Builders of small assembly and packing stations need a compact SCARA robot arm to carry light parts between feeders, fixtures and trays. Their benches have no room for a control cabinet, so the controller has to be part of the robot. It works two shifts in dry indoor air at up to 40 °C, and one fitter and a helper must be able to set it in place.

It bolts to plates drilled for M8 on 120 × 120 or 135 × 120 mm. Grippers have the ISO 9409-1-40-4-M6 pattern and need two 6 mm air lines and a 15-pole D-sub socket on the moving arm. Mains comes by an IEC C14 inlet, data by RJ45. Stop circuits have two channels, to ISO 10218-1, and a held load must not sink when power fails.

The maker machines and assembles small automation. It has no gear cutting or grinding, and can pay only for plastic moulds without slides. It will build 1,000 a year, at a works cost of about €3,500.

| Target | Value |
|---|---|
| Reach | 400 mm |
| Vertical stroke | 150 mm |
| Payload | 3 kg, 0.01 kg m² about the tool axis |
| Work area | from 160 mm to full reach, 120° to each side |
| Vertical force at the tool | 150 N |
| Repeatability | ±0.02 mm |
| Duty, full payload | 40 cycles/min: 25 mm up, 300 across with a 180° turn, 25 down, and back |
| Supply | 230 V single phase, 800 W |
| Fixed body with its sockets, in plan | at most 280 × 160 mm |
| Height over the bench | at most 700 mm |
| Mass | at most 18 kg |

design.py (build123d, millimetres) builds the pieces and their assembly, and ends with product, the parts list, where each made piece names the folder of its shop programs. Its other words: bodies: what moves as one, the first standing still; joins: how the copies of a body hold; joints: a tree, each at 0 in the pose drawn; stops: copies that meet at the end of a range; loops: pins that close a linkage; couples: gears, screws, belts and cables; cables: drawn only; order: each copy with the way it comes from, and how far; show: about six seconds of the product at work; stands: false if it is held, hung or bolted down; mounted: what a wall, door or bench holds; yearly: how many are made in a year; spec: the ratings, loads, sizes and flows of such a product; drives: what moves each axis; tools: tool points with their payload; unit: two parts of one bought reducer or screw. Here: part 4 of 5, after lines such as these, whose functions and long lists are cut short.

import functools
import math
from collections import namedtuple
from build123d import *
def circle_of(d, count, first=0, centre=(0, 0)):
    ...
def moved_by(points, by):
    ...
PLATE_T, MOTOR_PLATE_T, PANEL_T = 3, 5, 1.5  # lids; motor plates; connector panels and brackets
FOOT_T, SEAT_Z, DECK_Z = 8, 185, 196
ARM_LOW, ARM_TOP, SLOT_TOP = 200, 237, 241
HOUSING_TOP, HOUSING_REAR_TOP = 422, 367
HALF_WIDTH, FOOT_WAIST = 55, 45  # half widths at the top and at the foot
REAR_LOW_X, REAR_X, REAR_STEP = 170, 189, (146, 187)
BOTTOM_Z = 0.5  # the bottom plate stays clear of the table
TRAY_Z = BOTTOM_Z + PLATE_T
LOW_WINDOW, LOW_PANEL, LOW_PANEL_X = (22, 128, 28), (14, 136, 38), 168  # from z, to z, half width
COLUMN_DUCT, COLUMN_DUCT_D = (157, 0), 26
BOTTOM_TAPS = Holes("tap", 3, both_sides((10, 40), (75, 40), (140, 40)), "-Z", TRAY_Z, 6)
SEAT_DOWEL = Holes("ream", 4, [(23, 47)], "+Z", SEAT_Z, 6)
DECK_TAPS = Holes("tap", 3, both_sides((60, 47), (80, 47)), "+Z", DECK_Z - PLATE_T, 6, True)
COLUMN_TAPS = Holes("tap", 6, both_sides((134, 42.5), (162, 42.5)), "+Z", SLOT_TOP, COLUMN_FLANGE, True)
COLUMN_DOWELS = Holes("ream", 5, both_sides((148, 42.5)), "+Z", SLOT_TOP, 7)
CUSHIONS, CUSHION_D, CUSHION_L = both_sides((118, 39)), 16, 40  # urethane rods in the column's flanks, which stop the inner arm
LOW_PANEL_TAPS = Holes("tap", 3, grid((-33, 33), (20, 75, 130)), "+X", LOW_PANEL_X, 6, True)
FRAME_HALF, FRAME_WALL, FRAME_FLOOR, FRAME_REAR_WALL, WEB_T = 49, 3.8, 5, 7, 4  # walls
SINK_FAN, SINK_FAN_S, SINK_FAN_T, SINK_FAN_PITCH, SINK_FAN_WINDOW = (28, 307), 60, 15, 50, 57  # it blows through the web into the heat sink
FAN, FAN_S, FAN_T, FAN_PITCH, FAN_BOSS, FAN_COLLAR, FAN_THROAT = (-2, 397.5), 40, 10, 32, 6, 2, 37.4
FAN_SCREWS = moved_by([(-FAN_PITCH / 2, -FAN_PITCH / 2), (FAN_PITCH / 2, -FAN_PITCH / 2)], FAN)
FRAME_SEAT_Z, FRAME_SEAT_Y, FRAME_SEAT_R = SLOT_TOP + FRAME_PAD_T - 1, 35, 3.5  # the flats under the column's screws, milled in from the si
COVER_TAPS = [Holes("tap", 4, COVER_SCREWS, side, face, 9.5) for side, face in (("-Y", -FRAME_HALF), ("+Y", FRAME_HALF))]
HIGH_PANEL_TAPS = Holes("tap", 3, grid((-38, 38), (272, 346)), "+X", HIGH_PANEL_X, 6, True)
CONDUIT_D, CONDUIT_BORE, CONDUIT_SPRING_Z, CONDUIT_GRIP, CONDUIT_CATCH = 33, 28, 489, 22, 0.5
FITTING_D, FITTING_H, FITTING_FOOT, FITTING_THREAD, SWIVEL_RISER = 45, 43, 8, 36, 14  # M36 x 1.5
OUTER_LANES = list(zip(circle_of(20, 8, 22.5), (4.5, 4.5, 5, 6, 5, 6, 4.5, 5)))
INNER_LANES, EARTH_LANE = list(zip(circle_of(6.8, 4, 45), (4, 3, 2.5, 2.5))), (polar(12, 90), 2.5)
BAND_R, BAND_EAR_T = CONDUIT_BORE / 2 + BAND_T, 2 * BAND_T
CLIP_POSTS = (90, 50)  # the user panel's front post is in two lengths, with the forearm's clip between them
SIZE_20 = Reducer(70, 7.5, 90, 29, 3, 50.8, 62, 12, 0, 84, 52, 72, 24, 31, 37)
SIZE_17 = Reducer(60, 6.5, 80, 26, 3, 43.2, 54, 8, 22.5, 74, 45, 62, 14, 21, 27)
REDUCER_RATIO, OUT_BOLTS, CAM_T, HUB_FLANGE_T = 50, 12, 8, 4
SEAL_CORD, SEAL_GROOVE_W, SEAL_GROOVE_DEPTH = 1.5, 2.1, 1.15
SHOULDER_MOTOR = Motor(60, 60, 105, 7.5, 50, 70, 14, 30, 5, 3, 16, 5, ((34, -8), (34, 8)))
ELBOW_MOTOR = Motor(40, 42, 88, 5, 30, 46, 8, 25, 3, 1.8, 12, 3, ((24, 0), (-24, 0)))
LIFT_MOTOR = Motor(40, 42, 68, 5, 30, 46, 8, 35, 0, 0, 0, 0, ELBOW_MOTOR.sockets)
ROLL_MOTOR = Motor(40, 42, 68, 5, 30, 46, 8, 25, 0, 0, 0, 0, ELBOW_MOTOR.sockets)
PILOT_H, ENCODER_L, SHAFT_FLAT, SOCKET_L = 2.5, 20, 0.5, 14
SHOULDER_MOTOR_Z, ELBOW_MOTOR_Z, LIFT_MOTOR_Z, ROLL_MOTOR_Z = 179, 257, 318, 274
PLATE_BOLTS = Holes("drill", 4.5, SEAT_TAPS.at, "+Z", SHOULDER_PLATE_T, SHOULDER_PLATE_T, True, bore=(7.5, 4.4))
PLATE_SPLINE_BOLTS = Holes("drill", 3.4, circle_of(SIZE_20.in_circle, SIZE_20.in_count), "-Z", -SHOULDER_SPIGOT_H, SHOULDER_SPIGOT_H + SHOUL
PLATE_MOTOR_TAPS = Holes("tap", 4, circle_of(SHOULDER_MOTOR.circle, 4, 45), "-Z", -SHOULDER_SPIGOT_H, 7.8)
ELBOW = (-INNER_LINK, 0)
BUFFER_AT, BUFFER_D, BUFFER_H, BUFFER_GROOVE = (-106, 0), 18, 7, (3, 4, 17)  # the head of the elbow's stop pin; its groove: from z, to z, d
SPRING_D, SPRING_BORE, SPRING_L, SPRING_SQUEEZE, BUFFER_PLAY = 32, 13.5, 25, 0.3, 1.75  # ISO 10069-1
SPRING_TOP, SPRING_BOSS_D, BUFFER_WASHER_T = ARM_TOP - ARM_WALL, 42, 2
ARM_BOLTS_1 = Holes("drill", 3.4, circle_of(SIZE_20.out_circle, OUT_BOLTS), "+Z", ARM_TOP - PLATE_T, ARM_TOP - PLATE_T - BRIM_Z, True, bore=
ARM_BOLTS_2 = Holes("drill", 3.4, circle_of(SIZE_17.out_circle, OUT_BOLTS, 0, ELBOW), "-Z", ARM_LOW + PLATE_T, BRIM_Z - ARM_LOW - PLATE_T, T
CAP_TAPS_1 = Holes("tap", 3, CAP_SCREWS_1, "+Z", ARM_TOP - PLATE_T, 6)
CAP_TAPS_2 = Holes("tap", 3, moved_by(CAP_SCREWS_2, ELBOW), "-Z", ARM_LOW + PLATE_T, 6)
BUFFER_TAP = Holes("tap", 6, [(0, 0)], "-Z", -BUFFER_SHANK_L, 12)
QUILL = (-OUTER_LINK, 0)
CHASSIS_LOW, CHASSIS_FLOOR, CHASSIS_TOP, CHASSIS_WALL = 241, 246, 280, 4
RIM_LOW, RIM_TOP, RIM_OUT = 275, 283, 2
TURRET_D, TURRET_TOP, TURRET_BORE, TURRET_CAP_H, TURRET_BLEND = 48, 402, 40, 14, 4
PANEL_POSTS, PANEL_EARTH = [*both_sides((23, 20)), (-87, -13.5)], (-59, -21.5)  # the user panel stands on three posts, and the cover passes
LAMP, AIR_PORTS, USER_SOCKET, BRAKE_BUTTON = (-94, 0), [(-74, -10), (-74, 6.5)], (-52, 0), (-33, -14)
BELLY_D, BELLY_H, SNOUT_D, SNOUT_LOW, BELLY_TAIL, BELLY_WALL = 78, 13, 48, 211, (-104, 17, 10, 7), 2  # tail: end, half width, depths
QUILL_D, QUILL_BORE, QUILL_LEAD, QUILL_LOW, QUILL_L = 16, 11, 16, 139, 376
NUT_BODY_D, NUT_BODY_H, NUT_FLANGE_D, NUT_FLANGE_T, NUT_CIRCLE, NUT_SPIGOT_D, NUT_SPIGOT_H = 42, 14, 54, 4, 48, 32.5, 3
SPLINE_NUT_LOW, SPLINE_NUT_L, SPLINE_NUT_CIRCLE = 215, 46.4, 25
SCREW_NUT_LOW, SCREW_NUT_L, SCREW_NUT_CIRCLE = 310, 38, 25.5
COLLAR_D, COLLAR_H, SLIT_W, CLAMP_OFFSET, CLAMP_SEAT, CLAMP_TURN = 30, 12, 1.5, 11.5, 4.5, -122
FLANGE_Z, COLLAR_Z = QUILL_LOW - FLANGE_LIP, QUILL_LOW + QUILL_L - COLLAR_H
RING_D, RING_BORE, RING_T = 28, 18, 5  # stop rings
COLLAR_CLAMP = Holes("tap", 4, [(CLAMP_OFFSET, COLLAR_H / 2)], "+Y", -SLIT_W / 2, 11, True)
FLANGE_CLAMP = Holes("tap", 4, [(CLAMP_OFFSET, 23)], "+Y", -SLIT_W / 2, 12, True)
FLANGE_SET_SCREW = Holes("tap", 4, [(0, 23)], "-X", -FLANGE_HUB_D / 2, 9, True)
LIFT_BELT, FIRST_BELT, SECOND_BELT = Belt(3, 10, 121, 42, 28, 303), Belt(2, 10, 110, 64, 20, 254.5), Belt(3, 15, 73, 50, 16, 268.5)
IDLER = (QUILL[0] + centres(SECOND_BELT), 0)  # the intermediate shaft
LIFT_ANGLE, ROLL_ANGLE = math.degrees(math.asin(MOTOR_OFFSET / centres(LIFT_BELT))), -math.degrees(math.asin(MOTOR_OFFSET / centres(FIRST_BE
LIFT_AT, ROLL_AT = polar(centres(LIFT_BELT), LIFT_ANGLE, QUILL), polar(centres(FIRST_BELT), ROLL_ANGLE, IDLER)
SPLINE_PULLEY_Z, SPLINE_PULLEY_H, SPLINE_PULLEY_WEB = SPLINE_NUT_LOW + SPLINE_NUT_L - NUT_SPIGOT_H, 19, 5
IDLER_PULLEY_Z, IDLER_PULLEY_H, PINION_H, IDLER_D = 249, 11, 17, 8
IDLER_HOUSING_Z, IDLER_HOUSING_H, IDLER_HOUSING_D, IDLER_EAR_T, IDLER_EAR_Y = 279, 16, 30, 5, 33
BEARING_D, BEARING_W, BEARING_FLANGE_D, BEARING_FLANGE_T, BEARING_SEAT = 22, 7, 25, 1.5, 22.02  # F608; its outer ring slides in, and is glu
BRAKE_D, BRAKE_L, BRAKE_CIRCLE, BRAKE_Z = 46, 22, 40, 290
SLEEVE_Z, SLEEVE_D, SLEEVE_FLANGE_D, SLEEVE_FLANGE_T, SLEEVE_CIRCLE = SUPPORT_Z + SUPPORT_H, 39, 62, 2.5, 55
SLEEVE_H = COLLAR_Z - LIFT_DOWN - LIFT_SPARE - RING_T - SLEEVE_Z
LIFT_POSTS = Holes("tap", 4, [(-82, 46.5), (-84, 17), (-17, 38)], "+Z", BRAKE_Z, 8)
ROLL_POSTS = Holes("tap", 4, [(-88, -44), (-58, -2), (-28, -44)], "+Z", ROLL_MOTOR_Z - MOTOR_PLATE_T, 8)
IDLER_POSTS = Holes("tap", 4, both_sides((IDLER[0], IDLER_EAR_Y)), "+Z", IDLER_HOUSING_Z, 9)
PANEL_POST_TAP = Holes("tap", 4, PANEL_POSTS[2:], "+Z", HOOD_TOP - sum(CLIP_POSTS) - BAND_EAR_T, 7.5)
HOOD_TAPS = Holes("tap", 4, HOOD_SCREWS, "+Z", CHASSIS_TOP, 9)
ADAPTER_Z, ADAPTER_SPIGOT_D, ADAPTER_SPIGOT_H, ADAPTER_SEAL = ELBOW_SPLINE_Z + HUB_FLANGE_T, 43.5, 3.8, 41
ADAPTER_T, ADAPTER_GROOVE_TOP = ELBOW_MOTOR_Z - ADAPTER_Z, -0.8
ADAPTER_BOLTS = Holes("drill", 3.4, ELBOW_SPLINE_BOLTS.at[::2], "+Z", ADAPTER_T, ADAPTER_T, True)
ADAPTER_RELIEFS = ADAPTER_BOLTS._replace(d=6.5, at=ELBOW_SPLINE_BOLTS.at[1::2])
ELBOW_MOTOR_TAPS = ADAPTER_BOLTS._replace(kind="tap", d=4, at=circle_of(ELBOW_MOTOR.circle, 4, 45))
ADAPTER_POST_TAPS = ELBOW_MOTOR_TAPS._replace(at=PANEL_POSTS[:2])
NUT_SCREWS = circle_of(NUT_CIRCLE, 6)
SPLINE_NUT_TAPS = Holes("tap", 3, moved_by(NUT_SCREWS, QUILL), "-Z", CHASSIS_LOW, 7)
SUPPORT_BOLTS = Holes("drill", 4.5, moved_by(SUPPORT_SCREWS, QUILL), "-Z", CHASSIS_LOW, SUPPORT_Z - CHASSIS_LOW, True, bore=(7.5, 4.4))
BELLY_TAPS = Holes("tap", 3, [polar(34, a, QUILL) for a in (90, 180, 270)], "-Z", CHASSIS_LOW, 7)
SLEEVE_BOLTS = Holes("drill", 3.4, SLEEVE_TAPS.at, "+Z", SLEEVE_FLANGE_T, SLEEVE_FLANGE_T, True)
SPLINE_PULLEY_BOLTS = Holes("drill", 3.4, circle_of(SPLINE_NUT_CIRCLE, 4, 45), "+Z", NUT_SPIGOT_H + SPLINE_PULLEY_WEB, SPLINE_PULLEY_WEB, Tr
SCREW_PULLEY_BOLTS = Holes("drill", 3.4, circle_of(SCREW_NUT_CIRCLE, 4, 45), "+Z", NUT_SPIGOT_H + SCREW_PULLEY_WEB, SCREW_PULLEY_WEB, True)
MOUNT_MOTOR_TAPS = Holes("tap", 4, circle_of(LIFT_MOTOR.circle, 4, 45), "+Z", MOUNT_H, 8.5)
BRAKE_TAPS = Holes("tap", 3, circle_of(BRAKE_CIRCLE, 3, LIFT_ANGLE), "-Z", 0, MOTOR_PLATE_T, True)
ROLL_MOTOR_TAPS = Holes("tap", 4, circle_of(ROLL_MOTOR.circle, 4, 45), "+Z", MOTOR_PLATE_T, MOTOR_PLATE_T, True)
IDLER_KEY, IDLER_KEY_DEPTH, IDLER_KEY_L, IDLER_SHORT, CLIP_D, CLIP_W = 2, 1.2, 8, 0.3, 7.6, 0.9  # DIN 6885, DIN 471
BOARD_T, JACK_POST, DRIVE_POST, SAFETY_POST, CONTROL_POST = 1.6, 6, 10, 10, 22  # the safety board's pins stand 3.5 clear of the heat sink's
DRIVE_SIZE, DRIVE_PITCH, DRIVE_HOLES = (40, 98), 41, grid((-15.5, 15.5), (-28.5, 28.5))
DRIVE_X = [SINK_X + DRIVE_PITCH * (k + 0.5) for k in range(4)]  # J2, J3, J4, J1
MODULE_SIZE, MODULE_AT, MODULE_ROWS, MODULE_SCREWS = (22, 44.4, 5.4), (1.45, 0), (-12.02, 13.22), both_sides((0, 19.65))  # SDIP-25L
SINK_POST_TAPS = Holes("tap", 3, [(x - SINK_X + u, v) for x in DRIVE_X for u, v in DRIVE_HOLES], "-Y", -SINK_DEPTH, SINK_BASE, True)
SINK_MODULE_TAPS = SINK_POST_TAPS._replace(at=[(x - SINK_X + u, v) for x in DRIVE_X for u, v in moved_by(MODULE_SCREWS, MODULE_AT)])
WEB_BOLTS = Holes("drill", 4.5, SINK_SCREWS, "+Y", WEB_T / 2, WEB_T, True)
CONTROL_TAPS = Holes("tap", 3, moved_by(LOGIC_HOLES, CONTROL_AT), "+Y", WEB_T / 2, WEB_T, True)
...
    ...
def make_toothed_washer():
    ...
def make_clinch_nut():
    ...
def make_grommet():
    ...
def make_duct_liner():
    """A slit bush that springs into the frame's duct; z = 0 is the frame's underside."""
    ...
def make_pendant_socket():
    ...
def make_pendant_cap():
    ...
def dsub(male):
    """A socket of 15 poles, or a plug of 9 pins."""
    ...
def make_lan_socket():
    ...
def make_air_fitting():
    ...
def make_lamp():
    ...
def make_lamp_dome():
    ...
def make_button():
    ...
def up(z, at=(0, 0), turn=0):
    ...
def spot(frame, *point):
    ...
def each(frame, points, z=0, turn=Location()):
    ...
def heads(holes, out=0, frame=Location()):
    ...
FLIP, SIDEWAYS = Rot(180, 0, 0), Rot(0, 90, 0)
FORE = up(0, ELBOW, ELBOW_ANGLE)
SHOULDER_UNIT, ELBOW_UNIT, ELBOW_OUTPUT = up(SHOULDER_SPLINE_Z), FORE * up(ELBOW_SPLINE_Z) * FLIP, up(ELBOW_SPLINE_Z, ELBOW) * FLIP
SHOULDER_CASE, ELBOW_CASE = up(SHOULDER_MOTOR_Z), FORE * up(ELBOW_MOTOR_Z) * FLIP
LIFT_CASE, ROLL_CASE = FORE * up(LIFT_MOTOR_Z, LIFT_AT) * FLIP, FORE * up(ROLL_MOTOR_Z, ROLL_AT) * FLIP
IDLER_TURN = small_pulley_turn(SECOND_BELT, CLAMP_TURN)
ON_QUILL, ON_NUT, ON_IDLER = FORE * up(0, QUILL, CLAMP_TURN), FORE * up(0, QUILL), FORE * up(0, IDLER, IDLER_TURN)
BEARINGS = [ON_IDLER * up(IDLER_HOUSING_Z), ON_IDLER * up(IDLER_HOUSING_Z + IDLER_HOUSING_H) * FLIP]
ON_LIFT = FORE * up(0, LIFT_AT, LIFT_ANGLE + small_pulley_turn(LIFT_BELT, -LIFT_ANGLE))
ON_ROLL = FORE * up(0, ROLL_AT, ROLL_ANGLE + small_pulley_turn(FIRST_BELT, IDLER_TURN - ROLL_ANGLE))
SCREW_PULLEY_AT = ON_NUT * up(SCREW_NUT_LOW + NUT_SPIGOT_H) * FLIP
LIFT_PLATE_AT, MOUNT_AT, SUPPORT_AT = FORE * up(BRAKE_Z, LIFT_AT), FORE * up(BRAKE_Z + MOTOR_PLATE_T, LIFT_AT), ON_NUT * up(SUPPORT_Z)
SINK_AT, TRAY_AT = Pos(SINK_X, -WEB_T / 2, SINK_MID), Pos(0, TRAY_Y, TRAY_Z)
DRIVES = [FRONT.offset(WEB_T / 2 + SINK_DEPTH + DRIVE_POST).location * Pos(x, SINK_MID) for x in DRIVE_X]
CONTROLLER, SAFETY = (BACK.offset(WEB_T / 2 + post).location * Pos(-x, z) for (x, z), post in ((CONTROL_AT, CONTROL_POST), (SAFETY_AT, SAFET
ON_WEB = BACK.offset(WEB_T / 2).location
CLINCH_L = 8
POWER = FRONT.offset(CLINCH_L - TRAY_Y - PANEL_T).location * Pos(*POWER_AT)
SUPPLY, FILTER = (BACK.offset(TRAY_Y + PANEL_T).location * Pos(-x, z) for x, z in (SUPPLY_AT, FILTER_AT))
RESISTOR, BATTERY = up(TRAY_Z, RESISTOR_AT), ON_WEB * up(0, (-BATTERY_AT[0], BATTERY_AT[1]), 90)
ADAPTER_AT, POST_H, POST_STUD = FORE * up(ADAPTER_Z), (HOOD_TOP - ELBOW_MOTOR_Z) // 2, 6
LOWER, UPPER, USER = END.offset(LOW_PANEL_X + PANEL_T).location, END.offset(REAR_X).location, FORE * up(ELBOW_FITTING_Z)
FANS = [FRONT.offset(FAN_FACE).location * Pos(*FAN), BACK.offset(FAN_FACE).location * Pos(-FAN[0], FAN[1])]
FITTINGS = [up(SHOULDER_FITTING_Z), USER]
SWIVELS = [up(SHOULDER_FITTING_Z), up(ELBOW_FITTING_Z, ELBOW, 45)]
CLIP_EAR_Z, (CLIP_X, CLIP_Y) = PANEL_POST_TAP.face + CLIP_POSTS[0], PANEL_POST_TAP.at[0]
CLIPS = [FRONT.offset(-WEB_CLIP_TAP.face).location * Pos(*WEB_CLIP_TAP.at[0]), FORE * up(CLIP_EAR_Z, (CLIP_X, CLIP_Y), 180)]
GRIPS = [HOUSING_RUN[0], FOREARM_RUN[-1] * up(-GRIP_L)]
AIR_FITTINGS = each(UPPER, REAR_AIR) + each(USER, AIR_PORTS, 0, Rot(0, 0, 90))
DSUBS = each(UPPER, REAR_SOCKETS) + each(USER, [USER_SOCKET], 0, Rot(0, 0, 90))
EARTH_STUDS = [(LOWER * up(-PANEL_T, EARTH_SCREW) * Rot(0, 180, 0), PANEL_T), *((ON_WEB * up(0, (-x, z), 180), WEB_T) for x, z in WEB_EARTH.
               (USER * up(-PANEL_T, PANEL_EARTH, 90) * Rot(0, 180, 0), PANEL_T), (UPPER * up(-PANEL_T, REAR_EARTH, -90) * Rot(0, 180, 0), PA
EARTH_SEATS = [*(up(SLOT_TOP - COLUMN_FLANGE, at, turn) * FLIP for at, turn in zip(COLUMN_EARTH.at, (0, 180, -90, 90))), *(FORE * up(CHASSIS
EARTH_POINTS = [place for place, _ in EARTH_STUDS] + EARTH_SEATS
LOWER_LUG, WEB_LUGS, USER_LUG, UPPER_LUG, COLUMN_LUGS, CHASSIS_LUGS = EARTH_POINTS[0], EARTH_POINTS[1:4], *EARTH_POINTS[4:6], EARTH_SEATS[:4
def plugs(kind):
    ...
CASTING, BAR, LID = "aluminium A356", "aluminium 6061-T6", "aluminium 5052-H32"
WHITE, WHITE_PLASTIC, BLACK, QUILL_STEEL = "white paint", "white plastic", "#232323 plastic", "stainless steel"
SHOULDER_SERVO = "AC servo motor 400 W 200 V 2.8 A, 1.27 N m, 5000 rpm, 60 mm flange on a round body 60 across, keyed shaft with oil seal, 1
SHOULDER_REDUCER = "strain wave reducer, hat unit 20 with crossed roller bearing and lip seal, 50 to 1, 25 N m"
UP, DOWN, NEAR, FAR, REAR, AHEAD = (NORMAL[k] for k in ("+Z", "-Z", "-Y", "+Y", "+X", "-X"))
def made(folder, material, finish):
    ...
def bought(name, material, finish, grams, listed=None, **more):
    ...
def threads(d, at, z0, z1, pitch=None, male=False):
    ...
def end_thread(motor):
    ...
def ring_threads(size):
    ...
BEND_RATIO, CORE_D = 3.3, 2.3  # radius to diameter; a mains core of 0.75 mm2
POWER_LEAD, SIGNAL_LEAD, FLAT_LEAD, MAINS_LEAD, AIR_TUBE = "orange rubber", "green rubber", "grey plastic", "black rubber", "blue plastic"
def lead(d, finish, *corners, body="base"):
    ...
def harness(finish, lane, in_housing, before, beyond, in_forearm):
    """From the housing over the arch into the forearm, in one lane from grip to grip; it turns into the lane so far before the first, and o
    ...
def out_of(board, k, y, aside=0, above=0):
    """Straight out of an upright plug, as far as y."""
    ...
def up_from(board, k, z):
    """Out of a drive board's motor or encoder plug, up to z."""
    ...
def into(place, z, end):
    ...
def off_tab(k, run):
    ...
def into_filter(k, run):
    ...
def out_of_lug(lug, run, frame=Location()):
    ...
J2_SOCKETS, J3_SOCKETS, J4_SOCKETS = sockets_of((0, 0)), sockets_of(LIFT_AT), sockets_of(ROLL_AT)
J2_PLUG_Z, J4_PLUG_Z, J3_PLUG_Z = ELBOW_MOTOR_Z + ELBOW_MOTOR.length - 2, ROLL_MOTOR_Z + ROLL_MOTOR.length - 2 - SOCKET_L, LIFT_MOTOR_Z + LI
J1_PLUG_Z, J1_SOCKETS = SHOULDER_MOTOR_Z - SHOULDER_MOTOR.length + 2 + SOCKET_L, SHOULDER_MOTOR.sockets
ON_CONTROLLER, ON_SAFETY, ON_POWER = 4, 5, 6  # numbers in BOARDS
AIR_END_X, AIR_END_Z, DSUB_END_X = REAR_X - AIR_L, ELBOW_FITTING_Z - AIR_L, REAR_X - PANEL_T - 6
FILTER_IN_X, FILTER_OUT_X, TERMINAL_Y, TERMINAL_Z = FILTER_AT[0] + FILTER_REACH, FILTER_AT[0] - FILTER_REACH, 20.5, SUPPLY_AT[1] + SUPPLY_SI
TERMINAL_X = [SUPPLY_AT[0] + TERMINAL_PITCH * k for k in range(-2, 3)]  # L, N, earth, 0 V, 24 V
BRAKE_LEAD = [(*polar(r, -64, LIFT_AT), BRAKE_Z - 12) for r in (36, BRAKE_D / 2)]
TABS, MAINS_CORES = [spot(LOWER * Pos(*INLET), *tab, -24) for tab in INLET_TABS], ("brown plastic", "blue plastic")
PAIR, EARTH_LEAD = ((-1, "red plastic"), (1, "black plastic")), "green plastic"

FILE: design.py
CELL_END, SINK_FAN_TOP = (BATTERY_AT[0] - 16, WEB_T / 2 + 9, BATTERY_AT[1]), SINK_FAN[1] + SINK_FAN_S / 2
RESISTOR_TOP = TRAY_Z + RESISTOR_SIZE[2]
BUS_ROW, BUS_Y = 1.5, -51  # the rows of a bus plug lie so far from its middle
BUS_CORES = [(-6, 1.5, 1.7, "red plastic"), (0, 0.5, 1.2, "yellow plastic"), (3, -0.5, 1.2, "white plastic"), (6, -1.5, 1.7, "black plastic")]  # plus, gates, logic, minus: pin, level, diameter
CAP_END_X = LOW_PANEL_X + PANEL_T + 21

CABLES = [
    # Through the conduit: motor and encoder of J2, J3 and J4; brake, button and lamp; the user's 15 cores of 0.08 mm2; two air tubes, which pass above the heat sink and behind the drives
    harness(POWER_LEAD, OUTER_LANES[2], [*up_from(0, 0, 375), (22, -40, 371), (124, -46, 341), (170, -27, 346), (151, -5, 360)], 6, 16, [(-110, -4, 326), (4, 6, 360),
           *into(J2_SOCKETS[0], 360, J2_PLUG_Z)]),
    harness(SIGNAL_LEAD, OUTER_LANES[1], [*up_from(0, 1, 374), (100, -18, 361), (146, -47, 361)], 35, 19, [(-102, 3, 330), (-47, -2, 314), *into(J2_SOCKETS[1], 313, J2_PLUG_Z - SOCKET_L)]),
    harness(POWER_LEAD, OUTER_LANES[7], [*up_from(1, 0, 374), (91, -48, 374), (124, -45, 359), (142, -32, 382)], 9, 20, [(-104, 13, 364), (-30, 3, 330), *into(J3_SOCKETS[0], 357, J3_PLUG_Z)]),
    harness(SIGNAL_LEAD, OUTER_LANES[0], [*up_from(1, 1, 370), (134, -49, 389), (151, -26, 381)], 6, 19, [(-104, 8, 356), *into(J3_SOCKETS[1], 354, J3_PLUG_Z)]),
    harness(POWER_LEAD, OUTER_LANES[4], [*up_from(2, 0, 375), (94, -41, 372), (132, -49, 339), (151, -29, 369)], 5, 8, [(-119, -43, 333), (-53, -56, 300), (-33, -48, 299),
           *into(J4_SOCKETS[0], 319, J4_PLUG_Z)]),
    harness(SIGNAL_LEAD, OUTER_LANES[6], [*up_from(2, 1, 376), (128, -52, 365), (144, -34, 388)], 3, 26, [(-111, -35, 313), *into(J4_SOCKETS[1], 308, J4_PLUG_Z)]),
    harness(MAINS_LEAD, INNER_LANES[1], [*out_of(ON_SAFETY, 4, 32, 5), (117, 36, 359), (142, 19, 363), (158, -5, 362)], 4, 14, [(-120, -33, 345), (-89, -5, 326), (-69, -6, 314), *BRAKE_LEAD]),
    harness(MAINS_LEAD, INNER_LANES[2], [*out_of(ON_SAFETY, 4, 31), (128, 40, 351), (162, -7, 361)], 4, 5, [(-108, -34, 367), (-99, -35, 381), *into(BRAKE_BUTTON, 374, ELBOW_FITTING_Z - 15)]),
    harness(MAINS_LEAD, INNER_LANES[3], [*out_of(ON_SAFETY, 4, 35, -5), (138, 28, 358), (167, -7, 363)], 6, 6, [(-115, -26, 372), *into(LAMP, 374, ELBOW_FITTING_Z - 16)]),
    harness(FLAT_LEAD, INNER_LANES[0], [*out_of(ON_CONTROLLER, 5, 50), (151, 26, 368), (166, -4, 364)], 4, 11, [(-118, -20, 369), (-107, -8, 378), *into(USER_SOCKET, 377, ELBOW_FITTING_Z - PANEL_T - 6)]),
    harness(AIR_TUBE, OUTER_LANES[5], [(AIR_END_X, *REAR_AIR[0]), (157, *REAR_AIR[0]), (142, -21, 376)], 8, 10, [(-124, -17, 355), (-86, 0, 354), *into(AIR_PORTS[0], 374, AIR_END_Z)]),
    harness(AIR_TUBE, OUTER_LANES[3], [(AIR_END_X, *REAR_AIR[1]), (157, *REAR_AIR[1]), (147, -15, 363)], 6, 22, [(-113, 3, 343), *into(AIR_PORTS[1], 370, AIR_END_Z)]),
    # Up the column: J1 motor and encoder; the pendant's lead, long enough to wire the lower panel beside its window
    lead(5, POWER_LEAD, *into(J1_SOCKETS[0], 166, J1_PLUG_Z)[::-1], (139, -20, 192), (155, -2, 240), (160, -47, 354), (134, -49, 391), *up_from(3, 0, 365)[::-1]),
    lead(4.5, SIGNAL_LEAD, *into(J1_SOCKETS[1], 105, J1_PLUG_Z)[::-1], (40, -4, 173), (101, -9, 183), (144, -2, 214), (153, 3, 247), (164, -48, 368), *up_from(3, 1, 374)[::-1]),
    lead(4, FLAT_LEAD, (LOW_PANEL_X + PANEL_T - 14, *PENDANT), (139, *PENDANT), (150, 23, 95), (162, -7, 262), (171, 32, 277), *out_of(ON_SAFETY, 1, 44)[::-1]),
    # The bus, 24 V and the ribbon of the power board's relays hang in service loops: the power tray is wired, and comes out again, with all its length below the pedestal
    *(lead(d, colour, *out_of(ON_POWER, 2, -32, pin, BUS_ROW), (118, -39 + 3 * k, 89), (138, -43 + 3 * k, 174), (154, -40 + 2 * k, 173), (144 + 4 * k, -35, 88), (137 + 2 * k, -16, 90),
           (158 + 2 * k, 10, 266 + k), (165, -25, 270 + 2 * k), (131 + 3 * k, -51, 264 + 4 * k), *out_of(3, 2, BUS_Y, pin, -BUS_ROW)[::-1]) for pin, k, d, colour in BUS_CORES),
    *(lead(2, colour, *into((x, TERMINAL_Y), 122, TERMINAL_Z)[::-1], (141, 34 + 2 * k, 121), (146 + 2 * k, -26, 37), (151, -35 + 2 * k, 46), (166, 4 + k, 259 - k), (147, 41 + 2 * k, 262 - k),
           *out_of(ON_SAFETY, 0, 33, k * VH_PITCH / 2)[::-1]) for (k, colour), x in zip(PAIR, TERMINAL_X[:2:-1])),
    lead(1.5, FLAT_LEAD, *out_of(ON_POWER, 3, -24), (92, -41, 79), (91, -35, 24), (155, -37, 23), (152, -38, 66), (168, 3, 270), (119, 32, 273), *out_of(ON_SAFETY, 5, 31)[::-1]),
    # In the housing: bus and ribbon from drive to drive, the link of the two logic boards, network, field and guard sockets, cell, fans
    *(lead(d, colour, *out_of(n + 1, 2, BUS_Y, pin, BUS_ROW), (DRIVE_X[n] + 21 + pin, BUS_Y, 268 - 4 * k), (DRIVE_X[n] - 1 + pin, BUS_Y, 261 - 3 * k),
           *out_of(n, 2, BUS_Y, pin, -BUS_ROW)[::-1]) for n in range(3) for pin, k, d, colour in BUS_CORES),
    *(lead(1.5, FLAT_LEAD, *out_of(k + 1, 3, -42, above=1), (DRIVE_X[k] + 31, -42, 273), *out_of(k, 3, -42, above=-1)[::-1]) for k in range(3)),
    lead(1.5, FLAT_LEAD, *out_of(ON_CONTROLLER, 1, 41), (157, 19, 293), (143, -41, 269), *out_of(3, 3, -42, above=-1)[::-1]),
    lead(1.5, FLAT_LEAD, *out_of(ON_SAFETY, 2, 41), *out_of(ON_CONTROLLER, 0, 41)[::-1]),
    lead(3, "yellow plastic", (REAR_X - 22, *REAR_LAN), (164, *REAR_LAN), (55, 46, 324), *out_of(ON_CONTROLLER, 3, 46)[::-1]),
    lead(4, FLAT_LEAD, (DSUB_END_X, *REAR_SOCKETS[1]), (178, *REAR_SOCKETS[1]), (100, 39, 331), *out_of(ON_CONTROLLER, 4, 51)[::-1]),
    lead(4, FLAT_LEAD, (DSUB_END_X, *REAR_SOCKETS[0]), (174, *REAR_SOCKETS[0]), (157, 7, 322), (135, 38, 338), *out_of(ON_SAFETY, 3, 33)[::-1]),
    *(lead(1.2, colour, Vector(CELL_END) + (0, 0, k), Vector(CELL_END) + (-39, 0, k), (21 + k, 33, 357 + k), (-1 + k, 49, 255), *out_of(ON_CONTROLLER, 2, 40, k)[::-1]) for k, colour in PAIR),
    *(lead(1.2, colour, (FAN[0] + FAN_S / 2, 41.5, 385 + k), (20, 41.5, 385 + k), (71, 32 - 2 * k, 360), *out_of(ON_SAFETY, 7, 28, k)[::-1]) for k, colour in PAIR),
    *(lead(1.2, colour, (FAN[0] + FAN_S / 2, -41.5, 404 + k), (21, -41.5, 404 + k), (61 - 2 * k, 17, 391), *out_of(ON_SAFETY, 6, 30, k)[::-1]) for k, colour in PAIR),
    *(lead(1.2, colour, *into((46 + k, 12), 340, SINK_FAN_TOP)[::-1], (59, 17, 349 - 2 * k), (67, 28, 354 - 2 * k), *out_of(ON_SAFETY, 8, 29, k)[::-1]) for k, colour in PAIR),
    # In the pedestal: live and neutral from the inlet, pushed on its tabs with the lower panel held beside its window, through the filter to the supply and the power board; 24 V; the resistor and its thermal switch
    lead(CORE_D, MAINS_CORES[0], *off_tab(0, 10), (141, 40, 174), (140, 30, 184), *into_filter(0, 6)),
    lead(CORE_D, MAINS_CORES[1], *off_tab(1, 11), (146, 50, 141), *into_filter(1, 28)),
    *(lead(CORE_D, colour, (FILTER_OUT_X, TERMINAL_Y, z), (x, TERMINAL_Y, z), (x, TERMINAL_Y, 134), *into((end, TERMINAL_Y), 122, TERMINAL_Z))
      for z, x, end, colour in zip((165, 160), (71, 76), TERMINAL_X, MAINS_CORES)),
    *(lead(CORE_D, colour, (FILTER_OUT_X, 12, TRAY_DUCT[1] + k), (TRAY_DUCT[0] - k, 12, TRAY_DUCT[1] + k), (TRAY_DUCT[0] - k, -1, TRAY_DUCT[1] + k), (89, -30, 161 + k),
           *out_of(ON_POWER, 0, -28, VH_PITCH * k / 2)[::-1]) for k, colour in zip((-2, 2), MAINS_CORES)),
    *(lead(1.7, colour, *into((x + 2, TERMINAL_Y), 118, TERMINAL_Z)[::-1], (144 + k, 5, 138 + 2 * k), (143 + k, -10, 101), (131 + k, -28, 30),
           *out_of(ON_POWER, 4, -24, k * VH_PITCH / 2)[::-1]) for (k, colour), x in zip(PAIR, TERMINAL_X[:2:-1])),
    *(lead(1.7, "white plastic", *out_of(ON_POWER, 1, -28, 1.5 * k, -1.5 * k), (106, -36, 74 - 2 * k), (49, -36, 42 - 2 * k), *into((RESISTOR_AT[0] + 3 * k, -16), 23, RESISTOR_TOP)) for k in (-1, 1)),
    *(lead(1.2, MAINS_LEAD, *out_of(ON_POWER, 5, -22, k), (72, -34, 76 + k), (47, -33, 52 + k), *into((RESISTOR_AT[0] + 2 * k, -6), 22, RESISTOR_TOP)) for k in (-1, 1)),
    # Earth: from the inlet to the column; from there to the lower panel, the supply (in a service loop) and the housing frame; on to the upper panel, and through the conduit to the forearm and its panel
    lead(CORE_D, EARTH_LEAD, *off_tab(2, 9), (151, 24, 189), *out_of_lug(COLUMN_LUGS[0], 6)[::-1]),
    lead(2.5, EARTH_LEAD, *out_of_lug(LOWER_LUG, 16), (142, 44, 106), (183, 46, 202), *out_of_lug(COLUMN_LUGS[1], 8)[::-1]),
    lead(CORE_D, EARTH_LEAD, *into((TERMINAL_X[2], TERMINAL_Y), 144, TERMINAL_Z)[::-1], (149, 21, 159), (155, 32, 75), (141, 43, 78), (128, 41, 143), *out_of_lug(COLUMN_LUGS[2], 3)[::-1]),
    lead(2.5, EARTH_LEAD, *out_of_lug(COLUMN_LUGS[3], 9), (149, 8, 209), (164, 4, 225), (154, 4, 261), (150, 26, 341), (135, 38, 362), *out_of_lug(WEB_LUGS[0], 6)[::-1]),
    lead(2.5, EARTH_LEAD, *out_of_lug(UPPER_LUG, 3), (121, 34, 301), *out_of_lug(WEB_LUGS[2], 38)[::-1]),
    harness(EARTH_LEAD, EARTH_LANE, [*out_of_lug(WEB_LUGS[1], 15), (143, 27, 371), (157, -3, 364)], 15, 11, [(-92, 9, 328), (-45, -8, 302), *out_of_lug(CHASSIS_LUGS[0], 6, FORE)[::-1]]),
    lead(2.5, EARTH_LEAD, *out_of_lug(CHASSIS_LUGS[1], 4), *out_of_lug(USER_LUG, 10)[::-1], body="forearm"),
    # The tether of the pendant socket's cap
    lead(1, MAINS_LEAD, (CAP_END_X, PENDANT[0], PENDANT[1] - 4), (CAP_END_X + 1, PENDANT[0], 24), (CAP_END_X + 3, PENDANT[0], 7), (CAP_END_X - 12, PENDANT[0], 7), (CAP_END_X - 17, PENDANT[0], 20),
           (CAP_END_X - 18, PENDANT[0], PENDANT[1] - 15)),
]


if __name__ == "__main__":
    assembly = Compound(children=[
        # Pedestal and shoulder
        Location() * make_pedestal(),  # Pedestal-1
        up(SEAT_Z) * make_shoulder_plate(),  # Shoulder plate-1
        up(SEAT_Z - 5, SEAT_DOWEL.at[0]) * dowel(4, 10),  # Plate dowel-1
        *[place * screw("cap", 4, 14) for place in heads(PLATE_BOLTS, -PLATE_BOLTS.bore[1], up(SEAT_Z))],  # Plate screw
        SHOULDER_CASE * motor_case(SHOULDER_MOTOR),  # Shoulder motor-1
        SHOULDER_CASE * motor_encoder(SHOULDER_MOTOR),  # Shoulder encoder-1
        SHOULDER_CASE * motor_rotor(SHOULDER_MOTOR),  # Shoulder rotor-1
        *[place * screw("cap", 4, 14) for place in heads(PLATE_MOTOR_TAPS, SHOULDER_MOTOR.flange_t, up(SEAT_Z))],  # Shoulder motor screw
        SHOULDER_UNIT * circular_spline(SIZE_20),  # Shoulder circular spline-1
        SHOULDER_UNIT * output_ring(SIZE_20),  # Shoulder bearing ring-1
        SHOULDER_UNIT * flexspline(SIZE_20),  # Shoulder flexspline-1
        SHOULDER_UNIT * wave_generator(SIZE_20),  # Shoulder wave generator-1
        SHOULDER_UNIT * make_shoulder_hub(),  # Shoulder hub-1
        SHOULDER_CASE * Pos(SHOULDER_MOTOR.shaft_d / 2 - SHOULDER_MOTOR.key_depth, 0, key_middle(SHOULDER_MOTOR)) * parallel_key(SHOULDER_MOTOR.key_w, SHOULDER_MOTOR.key_l),  # Shoulder key-1
        *[place * screw("set", 3, 5) for place in heads(hub_holes(*HUBS["shoulder"])[1], -0.01, SHOULDER_UNIT)],  # Shoulder set screw
        *[place * screw("cap", 3, 12) for place in each(SHOULDER_UNIT, circle_of(SIZE_20.hub_circle, 4, 45), CAM_T)],  # Shoulder cam screw
        SHOULDER_UNIT * up(SHOULDER_HUB_L) * ring(5.3, 20, 1.5),  # Shoulder end washer-1
        SHOULDER_UNIT * up(SHOULDER_HUB_L + 1.5) * screw("cap", 5, 10),  # Shoulder end screw-1
        SHOULDER_UNIT * up(-SEAL_GROOVE_DEPTH / 2) * o_ring(SIZE_20.in_seal),  # Shoulder inner seal-1
        SHOULDER_CASE * up(SEAL_GROOVE_DEPTH / 2) * o_ring(SHOULDER_MOTOR.pilot),  # Shoulder motor seal-1
        SHOULDER_UNIT * up(SIZE_20.length + SEAL_GROOVE_DEPTH / 2) * o_ring(SIZE_20.out_seal),  # Shoulder outer seal-1
        *[place * screw("cap", 3, 14) for place in heads(PLATE_SPLINE_BOLTS, -PLATE_SPLINE_BOLTS.bore[1], up(SEAT_Z))],  # Shoulder spline screw
        up(DECK_Z - PLATE_T) * make_deck_plate(),  # Deck plate-1
        *[place * screw("sunk", 3, 8) for place in heads(DECK_TAPS, PLATE_T)],  # Deck screw
        *[place * part for part in [make_shoulder_buffer()] for place in each(Location(), CUSHIONS, SLOT_TOP - CUSHION_L)],  # Shoulder buffer
        # Power tray and lower rear panel
        up(BOTTOM_Z) * make_bottom_plate(),  # Bottom plate-1
        *[place * screw("sunk", 3, 8) for place in heads(BOTTOM_TAPS, PLATE_T)],  # Bottom screw
        TRAY_AT * make_power_bracket(),  # Power bracket-1
        *[place * part for part in [make_clinch_nut()] for place in heads(TRAY_FOOT_NUTS, 0, TRAY_AT) + each(FILTER, FILTER_SCREWS, -PANEL_T, FLIP)],  # Tray nut
        FRONT.offset(-TRAY_Y - PANEL_T).location * Pos(*TRAY_DUCT) * make_grommet(),  # Grommet-1
        *[place * screw("sunk", 3, 8) for place in each(Location(), TRAY_SCREWS, BOTTOM_Z, FLIP)],  # Tray screw
        *[place * ring(3, 4.2, CLINCH_L) for place in each(POWER, POWER_HOLES, -CLINCH_L)],  # Clinch standoff
        SUPPLY * make_supply(),  # Supply-1
        SUPPLY * make_supply_terminals(),  # Supply terminals-1
        *[place * screw("button", 3, 5) for place in each(SUPPLY, SUPPLY_SCREWS, -PANEL_T, FLIP)],  # Supply screw
        FILTER * flanged_box(*FILTER_SIZE, FILTER_SCREWS),  # Line filter-1
        *[place * part for part in [make_filter_terminals()] for place in [FILTER, FILTER * Rot(0, 0, 180)]],  # Filter terminals
        RESISTOR * flanged_box(*RESISTOR_SIZE, RESISTOR_SCREWS),  # Braking resistor-1
        *[place * screw("button", 3, 5) for place in each(RESISTOR, RESISTOR_SCREWS, EAR_T)],  # Resistor screw
        *[place * screw("button", 3, 6) for place in each(FILTER, FILTER_SCREWS, EAR_T)],  # Ear screw
        POWER * make_power_board(),  # Power board-1
        *[place * screw("button", 3, 6) for place in each(POWER, POWER_HOLES, BOARD_T)],  # Power board screw
        LOWER * up(-PANEL_T) * make_lower_panel(),  # Lower panel-1
        *[place * screw("button", 3, 6) for place in heads(LOW_PANEL_TAPS, PANEL_T)],  # Lower panel screw
        LOWER * Pos(*INLET) * make_inlet(),  # Mains inlet-1
        *[place * part for part in [make_clinch_nut()] for place in each(LOWER, LOW_PANEL_NUTS, -PANEL_T, FLIP)],  # Panel nut
        *[place * screw("button", 3, 6) for place in each(LOWER, moved_by(INLET_SCREWS, INLET), 2)],  # Inlet screw
        LOWER * Pos(*PENDANT) * make_pendant_socket(),  # Pendant socket-1
        LOWER * Pos(*PENDANT) * make_pendant_cap(),  # Pendant cap-1
        *[place * screw("button", 3, 8) for place in each(LOWER, moved_by(PENDANT_SCREWS, PENDANT), 4)],  # Pendant screw
        # Earth points
        *[place * part for part in [make_toothed_washer()] for place in EARTH_POINTS],  # Toothed washer
        *[place * part for part in [make_earth_lug()] for place in [p * up(TOOTHED_T) for p in EARTH_POINTS]],  # Earth lug
        *[place * thin_nut(4, 7, 3.2) for place in [p * up(TOOTHED_T + LUG_T) for p, _ in EARTH_STUDS]],  # Earth nut
        *[place * screw("button", 4, 10) for place in [p * up(-wall) * FLIP for p, wall in EARTH_STUDS]],  # Earth screw
        *[place * screw("cap", 4, 6) for place in [p * up(TOOTHED_T + LUG_T) for p in EARTH_SEATS]],  # Lug screw
        # Controller housing
        Location() * make_housing_frame(),  # Housing frame-1
        *[place * dowel(5, 12) for place in each(Location(), COLUMN_DOWELS.at, SLOT_TOP - 6)],  # Column dowel
        *[place * screw("cap", 6, 25) for place in heads(COLUMN_TAPS, FRAME_SEAT_Z - SLOT_TOP)],  # Column screw
        up(SLOT_TOP, COLUMN_DUCT) * make_duct_liner(),  # Duct liner-1
        SINK_AT * make_heat_sink(),  # Heat sink-1
        *[place * part for part in [make_toothed_washer()] for place in heads(WEB_BOLTS)],  # Sink washer
        *[place * screw("cap", 4, 12) for place in heads(WEB_BOLTS, TOOTHED_T)],  # Sink screw
        ON_WEB * Pos(-SINK_FAN[0], SINK_FAN[1]) * axial_fan(SINK_FAN_S, SINK_FAN_T, SINK_FAN_PITCH),  # Sink fan-1
        *[place * screw("cap", 3, 18) for place in heads(SINK_FAN_TAPS, SINK_FAN_T)],  # Sink fan screw
        BATTERY * make_battery_holder(),  # Cell holder-1
        BATTERY * up(9) * Rot(90, 0, 0) * make_cell(),  # Encoder cell-1
        *[place * screw("button", 3, 6) for place in heads(BATTERY_TAPS, EAR_T)],  # Holder screw
        *[place * standoff(DRIVE_POST, 4) for place in heads(SINK_POST_TAPS, 0, SINK_AT)],  # Drive standoff
        *[place * part for part in [make_drive_board()] for place in DRIVES],  # Drive board
        *[place * part for part in [make_power_module()] for place in DRIVES],  # Power module
        *[place * screw("cap", 3, 10) for place in heads(SINK_MODULE_TAPS, MODULE_SIZE[2], SINK_AT)],  # Module screw
        *[place * screw("button", 3, 6) for place in [p for board in DRIVES for p in each(board, DRIVE_HOLES, BOARD_T)]],  # Drive board screw
        *[place * standoff(CONTROL_POST, 4) for place in heads(CONTROL_TAPS)],  # Controller standoff

        *[place * standoff(SAFETY_POST, 4) for place in heads(SAFETY_TAPS)],  # Logic standoff
        CONTROLLER * make_controller_board(),  # Controller board-1
        SAFETY * make_safety_board(),  # Safety board-1
        *[place * screw("button", 3, 6) for place in heads(CONTROL_TAPS, CONTROL_POST + BOARD_T) + heads(SAFETY_TAPS, SAFETY_POST + BOARD_T)],  # Logic board screw
        *[place * plug("motor") for place in plugs("motor")],  # Motor plug
        *[place * plug("encoder") for place in plugs("encoder")],  # Encoder plug
        *[place * plug("power") for place in plugs("power")],  # Power plug
        *[place * plug("bus") for place in plugs("bus")],  # Bus plug
        *[place * plug("signal") for place in plugs("signal")],  # Signal plug
        *[place * plug("resistor") for place in plugs("resistor")],  # Resistor plug
        *[place * plug("supply") for place in plugs("supply")],  # Supply plug
        *[place * plug("twin") for place in plugs("twin")],  # Twin plug
        *[place * plug("guard") for place in plugs("guard")],  # Guard plug
        *[place * plug("relay") for place in plugs("relay")],  # Relay plug
        *[place * plug("link") for place in plugs("link")],  # Link plug
        *[place * plug("cell") for place in plugs("cell")],  # Cell plug
        *[place * plug("tool") for place in plugs("tool")],  # Tool plug
        *[place * plug("chain") for place in plugs("chain")],  # Chain plug
        *[place * plug("pendant") for place in plugs("pendant")],  # Pendant plug
        *[place * plug("field") for place in plugs("field")],  # Field plug
        UPPER * up(-PANEL_T) * make_upper_panel(),  # Upper panel-1
        *[place * screw("button", 3, 6) for place in heads(HIGH_PANEL_TAPS, PANEL_T)],  # Upper panel screw
        UPPER * Pos(*REAR_LAN) * make_lan_socket(),  # Network socket-1
        *[place * screw("button", 3, 6) for place in each(UPPER, moved_by(LAN_SCREWS, REAR_LAN))],  # Network screw
        *[place * part for part in [make_air_fitting()] for place in AIR_FITTINGS[:2]],  # Rear air fitting
        *[place * thin_nut(AIR_THREAD, 14, 3) for place in [p * up(-PANEL_T - 3) for p in AIR_FITTINGS[:2]]],  # Rear air nut
        DSUBS[0] * dsub(True),  # Guard socket-1
        DSUBS[1] * dsub(False),  # Rear socket-1
        *[place * standoff(JACK_POST, 4) for place in [p for socket in DSUBS[:2] for p in each(socket, DSUB_SCREWS)]],  # Rear jack post
        Location() * make_near_cover(),  # Near cover-1
        Location() * make_far_cover(),  # Far cover-1
        *[place * screw("sunk", 4, 14) for place in [p for taps in COVER_TAPS for p in heads(taps, HALF_WIDTH - FRAME_HALF)]],  # Cover screw
        *[place * part for part in [axial_fan(FAN_S, FAN_T, FAN_PITCH)] for place in FANS],  # Fan
        *[place * screw("tapping", 2.9, 16) for place in [p for fan in FANS for p in each(fan, moved_by(FAN_SCREWS, (-FAN[0], -FAN[1])), 0, FLIP)]],  # Fan screw
        # User panel
        *[place * part for part in [make_air_fitting()] for place in AIR_FITTINGS[2:]],  # User air fitting
        *[place * thin_nut(AIR_THREAD, 14, 3) for place in [p * up(-PANEL_T - 3) for p in AIR_FITTINGS[2:]]],  # User air nut
        DSUBS[2] * dsub(False),  # User socket-1
        *[place * standoff(JACK_POST, 4) for place in [p for socket in DSUBS[2:] for p in each(socket, DSUB_SCREWS)]],  # User jack post
        USER * up(-PANEL_T) * make_user_panel(),  # User panel-1
        *[place * standoff(POST_H, POST_STUD, 4) for place in each(FORE, ADAPTER_POST_TAPS.at, ELBOW_MOTOR_Z) + each(FORE, ADAPTER_POST_TAPS.at, ELBOW_MOTOR_Z + POST_H)],  # Panel post
        FORE * up(PANEL_POST_TAP.face, (CLIP_X, CLIP_Y)) * standoff(CLIP_POSTS[0], POST_STUD, 4),  # Lower clip post-1
        CLIPS[1] * up(BAND_EAR_T) * standoff(CLIP_POSTS[1], POST_STUD + BAND_EAR_T, 4),  # Upper clip post-1
        *[place * screw("button", 4, 8) for place in each(USER, PANEL_POSTS)],  # User panel screw
        USER * Pos(*LAMP) * make_lamp(),  # Lamp-1
        USER * Pos(*LAMP) * make_lamp_dome(),  # Lamp dome-1
        USER * up(-PANEL_T - 3, LAMP) * thin_nut(LAMP_THREAD, 14, 3),  # Lamp nut-1
        USER * Pos(*BRAKE_BUTTON) * make_button(),  # Brake button-1
        USER * up(-PANEL_T - 2, BRAKE_BUTTON) * thin_nut(BUTTON_THREAD, 10, 2),  # Button nut-1
        # Conduit
        up(HOUSING_TOP) * make_fitting_riser(),  # Fitting riser-1
        FITTINGS[0] * make_fitting_foot(),  # Fitting foot-1
        FITTINGS[1] * make_fitting_foot(),  # Fitting foot-2
        *[place * part for part in [make_fitting_swivel()] for place in SWIVELS],  # Fitting swivel
        USER * up(-PANEL_T - 5) * thin_nut(FITTING_THREAD, 39, 5),  # Fitting nut-1
        GRIPS[0] * make_cable_grip(),  # Cable grip-1
        GRIPS[1] * make_cable_grip(),  # Cable grip-2
        *[place * part for part in [make_harness_clip()] for place in CLIPS],  # Harness clip
        CLIPS[0] * up(BAND_EAR_T) * screw("button", 4, 8),  # Clip screw-1
        up(CONDUIT_SPRING_Z) * make_conduit(),  # Conduit-1
        # Inner arm
        Location() * make_inner_arm(),  # Inner arm-1
        *[place * screw("cap", 3, 20) for place in heads(ARM_BOLTS_1, -ARM_BOLTS_1.bore[1])],  # Shoulder output screw
        *[place * screw("cap", 3, 20) for place in heads(ARM_BOLTS_2, -ARM_BOLTS_2.bore[1])],  # Elbow output screw
        up(ARM_TOP - PLATE_T) * make_shoulder_cap(),  # Shoulder cap-1
        *[place * screw("sunk", 3, 8) for place in heads(CAP_TAPS_1, PLATE_T)],  # Shoulder cap screw
        up(ARM_LOW + PLATE_T, ELBOW) * FLIP * make_elbow_cap(),  # Elbow cap-1
        *[place * screw("sunk", 3, 8) for place in heads(CAP_TAPS_2, PLATE_T)],  # Elbow cap screw
        up(SPRING_TOP - SPRING_L, BUFFER_AT) * make_elbow_buffer(),  # Elbow buffer-1
        up(ARM_TOP, BUFFER_AT) * make_buffer_pin(),  # Buffer pin-1
        *[place * ring(6.4, 30, BUFFER_WASHER_T) for place in heads(BUFFER_TAP, 0, up(ARM_TOP, BUFFER_AT))],  # Buffer washer
        *[place * screw("button", 6, 12) for place in heads(BUFFER_TAP, BUFFER_WASHER_T, up(ARM_TOP, BUFFER_AT))],  # Buffer screw
        # Forearm and elbow
        FORE * make_forearm_chassis(),  # Forearm chassis-1
        ELBOW_CASE * motor_case(ELBOW_MOTOR),  # Elbow motor-1
        ELBOW_CASE * motor_encoder(ELBOW_MOTOR),  # Elbow encoder-1
        ELBOW_CASE * motor_rotor(ELBOW_MOTOR),  # Elbow rotor-1
        ADAPTER_AT * make_elbow_motor_flange(),  # Elbow motor flange-1
        ADAPTER_AT * up(ADAPTER_GROOVE_TOP - SEAL_GROOVE_W / 2) * o_ring(ADAPTER_SEAL),  # Elbow flange seal-1
        *[place * screw("cap", 4, 10) for place in heads(ELBOW_MOTOR_TAPS, ELBOW_MOTOR.flange_t, ADAPTER_AT)],  # Elbow motor screw
        ELBOW_UNIT * circular_spline(SIZE_17),  # Elbow circular spline-1
        ELBOW_OUTPUT * output_ring(SIZE_17),  # Elbow bearing ring-1
        ELBOW_OUTPUT * flexspline(SIZE_17),  # Elbow flexspline-1
        ELBOW_UNIT * wave_generator(SIZE_17),  # Elbow wave generator-1
        ELBOW_UNIT * make_elbow_hub(),  # Elbow hub-1
        ELBOW_CASE * Pos(ELBOW_MOTOR.shaft_d / 2 - ELBOW_MOTOR.key_depth, 0, key_middle(ELBOW_MOTOR)) * parallel_key(ELBOW_MOTOR.key_w, ELBOW_MOTOR.key_l),  # Elbow key-1
        *[place * screw("set", 3, 3) for place in heads(hub_holes(*HUBS["elbow"])[1], -0.01, ELBOW_UNIT)],  # Elbow set screw
        *[place * screw("cap", 3, 12) for place in each(ELBOW_UNIT, circle_of(SIZE_17.hub_circle, 4, 45), CAM_T)],  # Elbow cam screw
        ELBOW_UNIT * up(ELBOW_HUB_L) * ring(3.2, 12, 1),  # Elbow end washer-1
        ELBOW_UNIT * up(ELBOW_HUB_L + 1) * screw("cap", 3, 8),  # Elbow end screw-1
        ELBOW_UNIT * up(-SEAL_GROOVE_DEPTH / 2) * o_ring(SIZE_17.in_seal),  # Elbow inner seal-1
        ELBOW_CASE * up(SEAL_GROOVE_DEPTH / 2) * o_ring(ELBOW_MOTOR.pilot),  # Elbow motor seal-1
        ELBOW_OUTPUT * up(SIZE_17.length + SEAL_GROOVE_DEPTH / 2) * o_ring(SIZE_17.out_seal),  # Elbow outer seal-1
        *[place * screw("cap", 3, 16) for place in heads(ADAPTER_BOLTS, 0, ADAPTER_AT)],  # Elbow spline screw
        *[place * screw("cap", 3, 8) for place in heads(ADAPTER_RELIEFS, -ADAPTER_T, ADAPTER_AT)],  # Elbow seat screw
        FORE * make_forearm_cover(),  # Forearm cover-1
        *[place * screw("button", 4, 10) for place in heads(HOOD_TAPS, RIM_TOP - CHASSIS_TOP, FORE)],  # Forearm cover screw
        ON_NUT * up(TURRET_TOP) * make_turret_cap(),  # Turret cap-1
        FORE * make_belly_cover(),  # Belly cover-1
        *[place * screw("button", 3, 8) for place in heads(BELLY_TAPS, BELLY_WALL, FORE)],  # Belly screw
        # Quill
        ON_QUILL * up(QUILL_LOW) * make_quill(),  # Quill-1
        ON_QUILL * up(COLLAR_Z) * make_top_collar(),  # Top collar-1
        ON_QUILL * up(FLANGE_Z) * make_tool_flange(),  # Tool flange-1
        *[place * screw("cap", 4, 12) for place in heads(COLLAR_CLAMP, CLAMP_SEAT + SLIT_W / 2, ON_QUILL * up(COLLAR_Z))],  # Collar screw
        *[place * screw("cap", 4, 12) for place in heads(FLANGE_CLAMP, CLAMP_SEAT + SLIT_W / 2, ON_QUILL * up(FLANGE_Z))],  # Flange screw
        *[place * screw("set", 4, 8) for place in heads(FLANGE_SET_SCREW, -SHAFT_FLAT, ON_QUILL * up(FLANGE_Z))],  # Flange set screw
        ON_NUT * up(CHASSIS_LOW) * make_nut_ring(),  # Spline nut ring-1
        ON_QUILL * up(SPLINE_NUT_LOW) * make_spline_nut(),  # Spline nut-1
        *[place * screw("cap", 3, 10) for place in heads(SPLINE_NUT_TAPS, NUT_FLANGE_T, FORE)],  # Spline nut screw
        ON_QUILL * up(SPLINE_PULLEY_Z) * make_spline_pulley(),  # Spline pulley-1
        *[place * screw("cap", 3, 10) for place in heads(SPLINE_PULLEY_BOLTS, 0, ON_QUILL * up(SPLINE_PULLEY_Z))],  # Spline pulley screw
        SUPPORT_AT * make_nut_support(),  # Nut support-1
        *[place * screw("cap", 4, 14) for place in heads(SUPPORT_BOLTS, -SUPPORT_BOLTS.bore[1], FORE)],  # Support screw
        ON_NUT * up(SCREW_NUT_SEAT) * make_nut_ring(),  # Screw nut ring-1
        ON_NUT * up(SCREW_NUT_LOW) * make_screw_nut(),  # Screw nut-1
        *[place * screw("cap", 3, 8) for place in each(ON_NUT, NUT_SCREWS, SCREW_NUT_SEAT - NUT_FLANGE_T, FLIP)],  # Screw nut screw
        SCREW_PULLEY_AT * make_screw_pulley(),  # Screw pulley-1
        *[place * screw("cap", 3, 14) for place in heads(SCREW_PULLEY_BOLTS, 0, SCREW_PULLEY_AT)],  # Screw pulley screw
        ON_NUT * up(SLEEVE_Z) * make_stop_sleeve(),  # Stop sleeve-1
        *[place * screw("cap", 3, 8) for place in heads(SLEEVE_BOLTS, 0, ON_NUT * up(SLEEVE_Z))],  # Sleeve screw
        ON_NUT * up(SLEEVE_Z + SLEEVE_H) * ring(RING_BORE, RING_D, RING_T),  # Stop ring-1
        ON_NUT * up(SPLINE_NUT_LOW - RING_T) * ring(RING_BORE, RING_D, RING_T),  # Stop ring-2
        # Lift drive
        LIFT_CASE * motor_case(LIFT_MOTOR),  # Lift motor-1
        LIFT_CASE * motor_encoder(LIFT_MOTOR),  # Lift encoder-1
        ON_LIFT * up(LIFT_MOTOR_Z) * FLIP * motor_rotor(LIFT_MOTOR),  # Lift rotor-1
        *[place * screw("cap", 4, 12) for place in heads(MOUNT_MOTOR_TAPS, LIFT_MOTOR.flange_t, MOUNT_AT)],  # Lift motor screw
        MOUNT_AT * make_lift_motor_mount(),  # Lift motor mount-1
        LIFT_PLATE_AT * make_lift_plate(),  # Lift plate-1
        *[place * screw("sunk", 3, 10) for place in heads(MOUNT_SCREWS, 0, LIFT_PLATE_AT)],  # Mount screw
        LIFT_PLATE_AT * make_brake_body(),  # Brake-1
        ON_LIFT * up(BRAKE_Z) * make_brake_disc(),  # Brake disc-1
        *[place * screw("cap", 3, 25) for place in heads(BRAKE_TAPS, BRAKE_L, LIFT_PLATE_AT)],  # Brake screw
        ON_LIFT * up(LIFT_BELT.z) * motor_pulley(LIFT_BELT),  # Lift pulley-1
        ON_LIFT * Pos(4 - SHAFT_FLAT + 4, 0, LIFT_BELT.z + pulley_screw_z(LIFT_BELT)) * SIDEWAYS * screw("set", 3, 4),  # Lift pulley screw-1
        *[place * ring(4.3, 9, 0.8) for place in heads(LIFT_POSTS, MOTOR_PLATE_T, FORE)],  # Lift washer
        *[place * screw("cap", 4, 12) for place in heads(LIFT_POSTS, MOTOR_PLATE_T + 0.8, FORE)],  # Lift plate screw
        FORE * up(LIFT_BELT.z, QUILL, LIFT_ANGLE) * timing_belt(LIFT_BELT, -LIFT_ANGLE),  # Lift belt-1
        # Roll drive
        ROLL_CASE * motor_case(ROLL_MOTOR),  # Roll motor-1
        ROLL_CASE * motor_encoder(ROLL_MOTOR),  # Roll encoder-1
        ON_ROLL * up(ROLL_MOTOR_Z) * FLIP * motor_rotor(ROLL_MOTOR),  # Roll rotor-1
        FORE * up(ROLL_POSTS.face, ROLL_AT) * make_roll_plate(),  # Roll plate-1
        *[place * screw("cap", 4, 10) for place in each(FORE * Pos(*ROLL_AT), ROLL_MOTOR_TAPS.at, ROLL_MOTOR_Z + ROLL_MOTOR.flange_t)],  # Roll motor screw
        ON_ROLL * up(FIRST_BELT.z) * motor_pulley(FIRST_BELT),  # Roll pulley-1
        ON_ROLL * Pos(4 - SHAFT_FLAT + 4, 0, FIRST_BELT.z + pulley_screw_z(FIRST_BELT)) * SIDEWAYS * screw("set", 3, 4),  # Roll pulley screw-1
        *[place * ring(4.3, 9, 0.8) for place in heads(ROLL_POSTS, MOTOR_PLATE_T, FORE)],  # Roll washer
        *[place * screw("cap", 4, 12) for place in heads(ROLL_POSTS, MOTOR_PLATE_T + 0.8, FORE)],  # Roll plate screw
        FORE * up(FIRST_BELT.z, IDLER, ROLL_ANGLE) * timing_belt(FIRST_BELT, IDLER_TURN - ROLL_ANGLE),  # First belt-1
        FORE * up(SECOND_BELT.z, QUILL) * timing_belt(SECOND_BELT, CLAMP_TURN),  # Second belt-1
        FORE * up(IDLER_HOUSING_Z, IDLER) * make_intermediate_housing(),  # Intermediate housing-1
        *[place * ring(4.3, 9, 0.8) for place in heads(IDLER_POSTS, IDLER_EAR_T, FORE)],  # Housing washer
        *[place * screw("cap", 4, 12) for place in heads(IDLER_POSTS, IDLER_EAR_T + 0.8, FORE)],  # Housing screw
        ON_IDLER * up(IDLER_SHAFT_Z) * make_intermediate_shaft(),  # Intermediate shaft-1
        ON_IDLER * up(IDLER_PULLEY_Z) * make_intermediate_pulley(),  # Intermediate pulley-1
        ON_IDLER * up(IDLER_SHAFT_Z + PINION_LOW) * make_intermediate_pinion(),  # Intermediate pinion-1
        ON_IDLER * Pos(IDLER_D / 2 - IDLER_KEY_DEPTH, 0, IDLER_SHAFT_Z + PINION_LOW / 2) * parallel_key(IDLER_KEY, IDLER_KEY_L),  # Pulley key-1
        ON_IDLER * up(IDLER_PULLEY_Z - 1) * ring(3.2, 12, 1),  # Pulley washer-1
        ON_IDLER * up(IDLER_PULLEY_Z - 1) * FLIP * screw("button", 3, 8),  # Pulley end screw-1
        ON_IDLER * up(IDLER_HOUSING_Z - 2) * ring(8.1, 20, 1),  # Guide washer-1
        ON_IDLER * up(IDLER_HOUSING_Z + BEARING_W) * ring(8.1, 12, IDLER_HOUSING_H - 2 * BEARING_W),  # Shim-1
        *[place * ring(IDLER_D, 12.1, BEARING_W) for place in BEARINGS],  # Bearing inner
        *[place * part for part in [make_bearing_outer()] for place in BEARINGS],  # Bearing outer
        ON_IDLER * up(IDLER_SHAFT_Z + CLIP_Z) * make_circlip(),  # Circlip-1
    ])

product = {
    "name": "Four-axis SCARA robot with built-in controller, 400 mm reach",
    "yearly": 1000,
    "stands": False,
    "mounted": ["Pedestal-1"],
    "spec": {
        "grams": 16000,
        "volts": 230, "watts": 800,
        "mates": [["Tool flange-1", "PCD 40"]],
        "loads": [{"on": "Tool flange-1", "newtons": 150, "way": DOWN, "at": spot(ON_QUILL, 0, 0, FLANGE_Z)}],
    },
    "pieces": {
        "Pedestal": made("pedestal", CASTING, WHITE),
        "Shoulder plate": made("shoulder_plate", BAR, WHITE),
        "Plate dowel": {"bought": "ISO2338 4x10"},
        "Plate screw": {"bought": "ISO4762 M4x14", "finish": "blackened steel"},
        "Shoulder motor": bought(SHOULDER_SERVO, "aluminium", "black paint", 830),
        "Shoulder encoder": bought(SHOULDER_SERVO, "PA6-GF30", "dark grey plastic", 90),
        "Shoulder rotor": bought(SHOULDER_SERVO, "steel C45", "steel", 280, end_thread(SHOULDER_MOTOR)),
        "Shoulder motor screw": {"bought": "ISO4762 M4x14", "finish": "blackened steel"},
        "Shoulder circular spline": bought(SHOULDER_REDUCER, "alloy steel 42CrMo4", "steel", 370, threads(3, circle_of(SIZE_20.in_circle, SIZE_20.in_count, SIZE_20.in_first), 0, SIZE_20.spline_t)),
        "Shoulder bearing ring": bought(SHOULDER_REDUCER, "bearing steel 100Cr6", "blackened steel", 320, ring_threads(SIZE_20)),
        "Shoulder flexspline": bought(SHOULDER_REDUCER, "alloy steel 42CrMo4", "steel", 90),
        "Shoulder wave generator": bought(SHOULDER_REDUCER, "bearing steel 100Cr6", "steel", 70),
        "Shoulder hub": made("shoulder_hub", "steel C45", "blackened steel"),
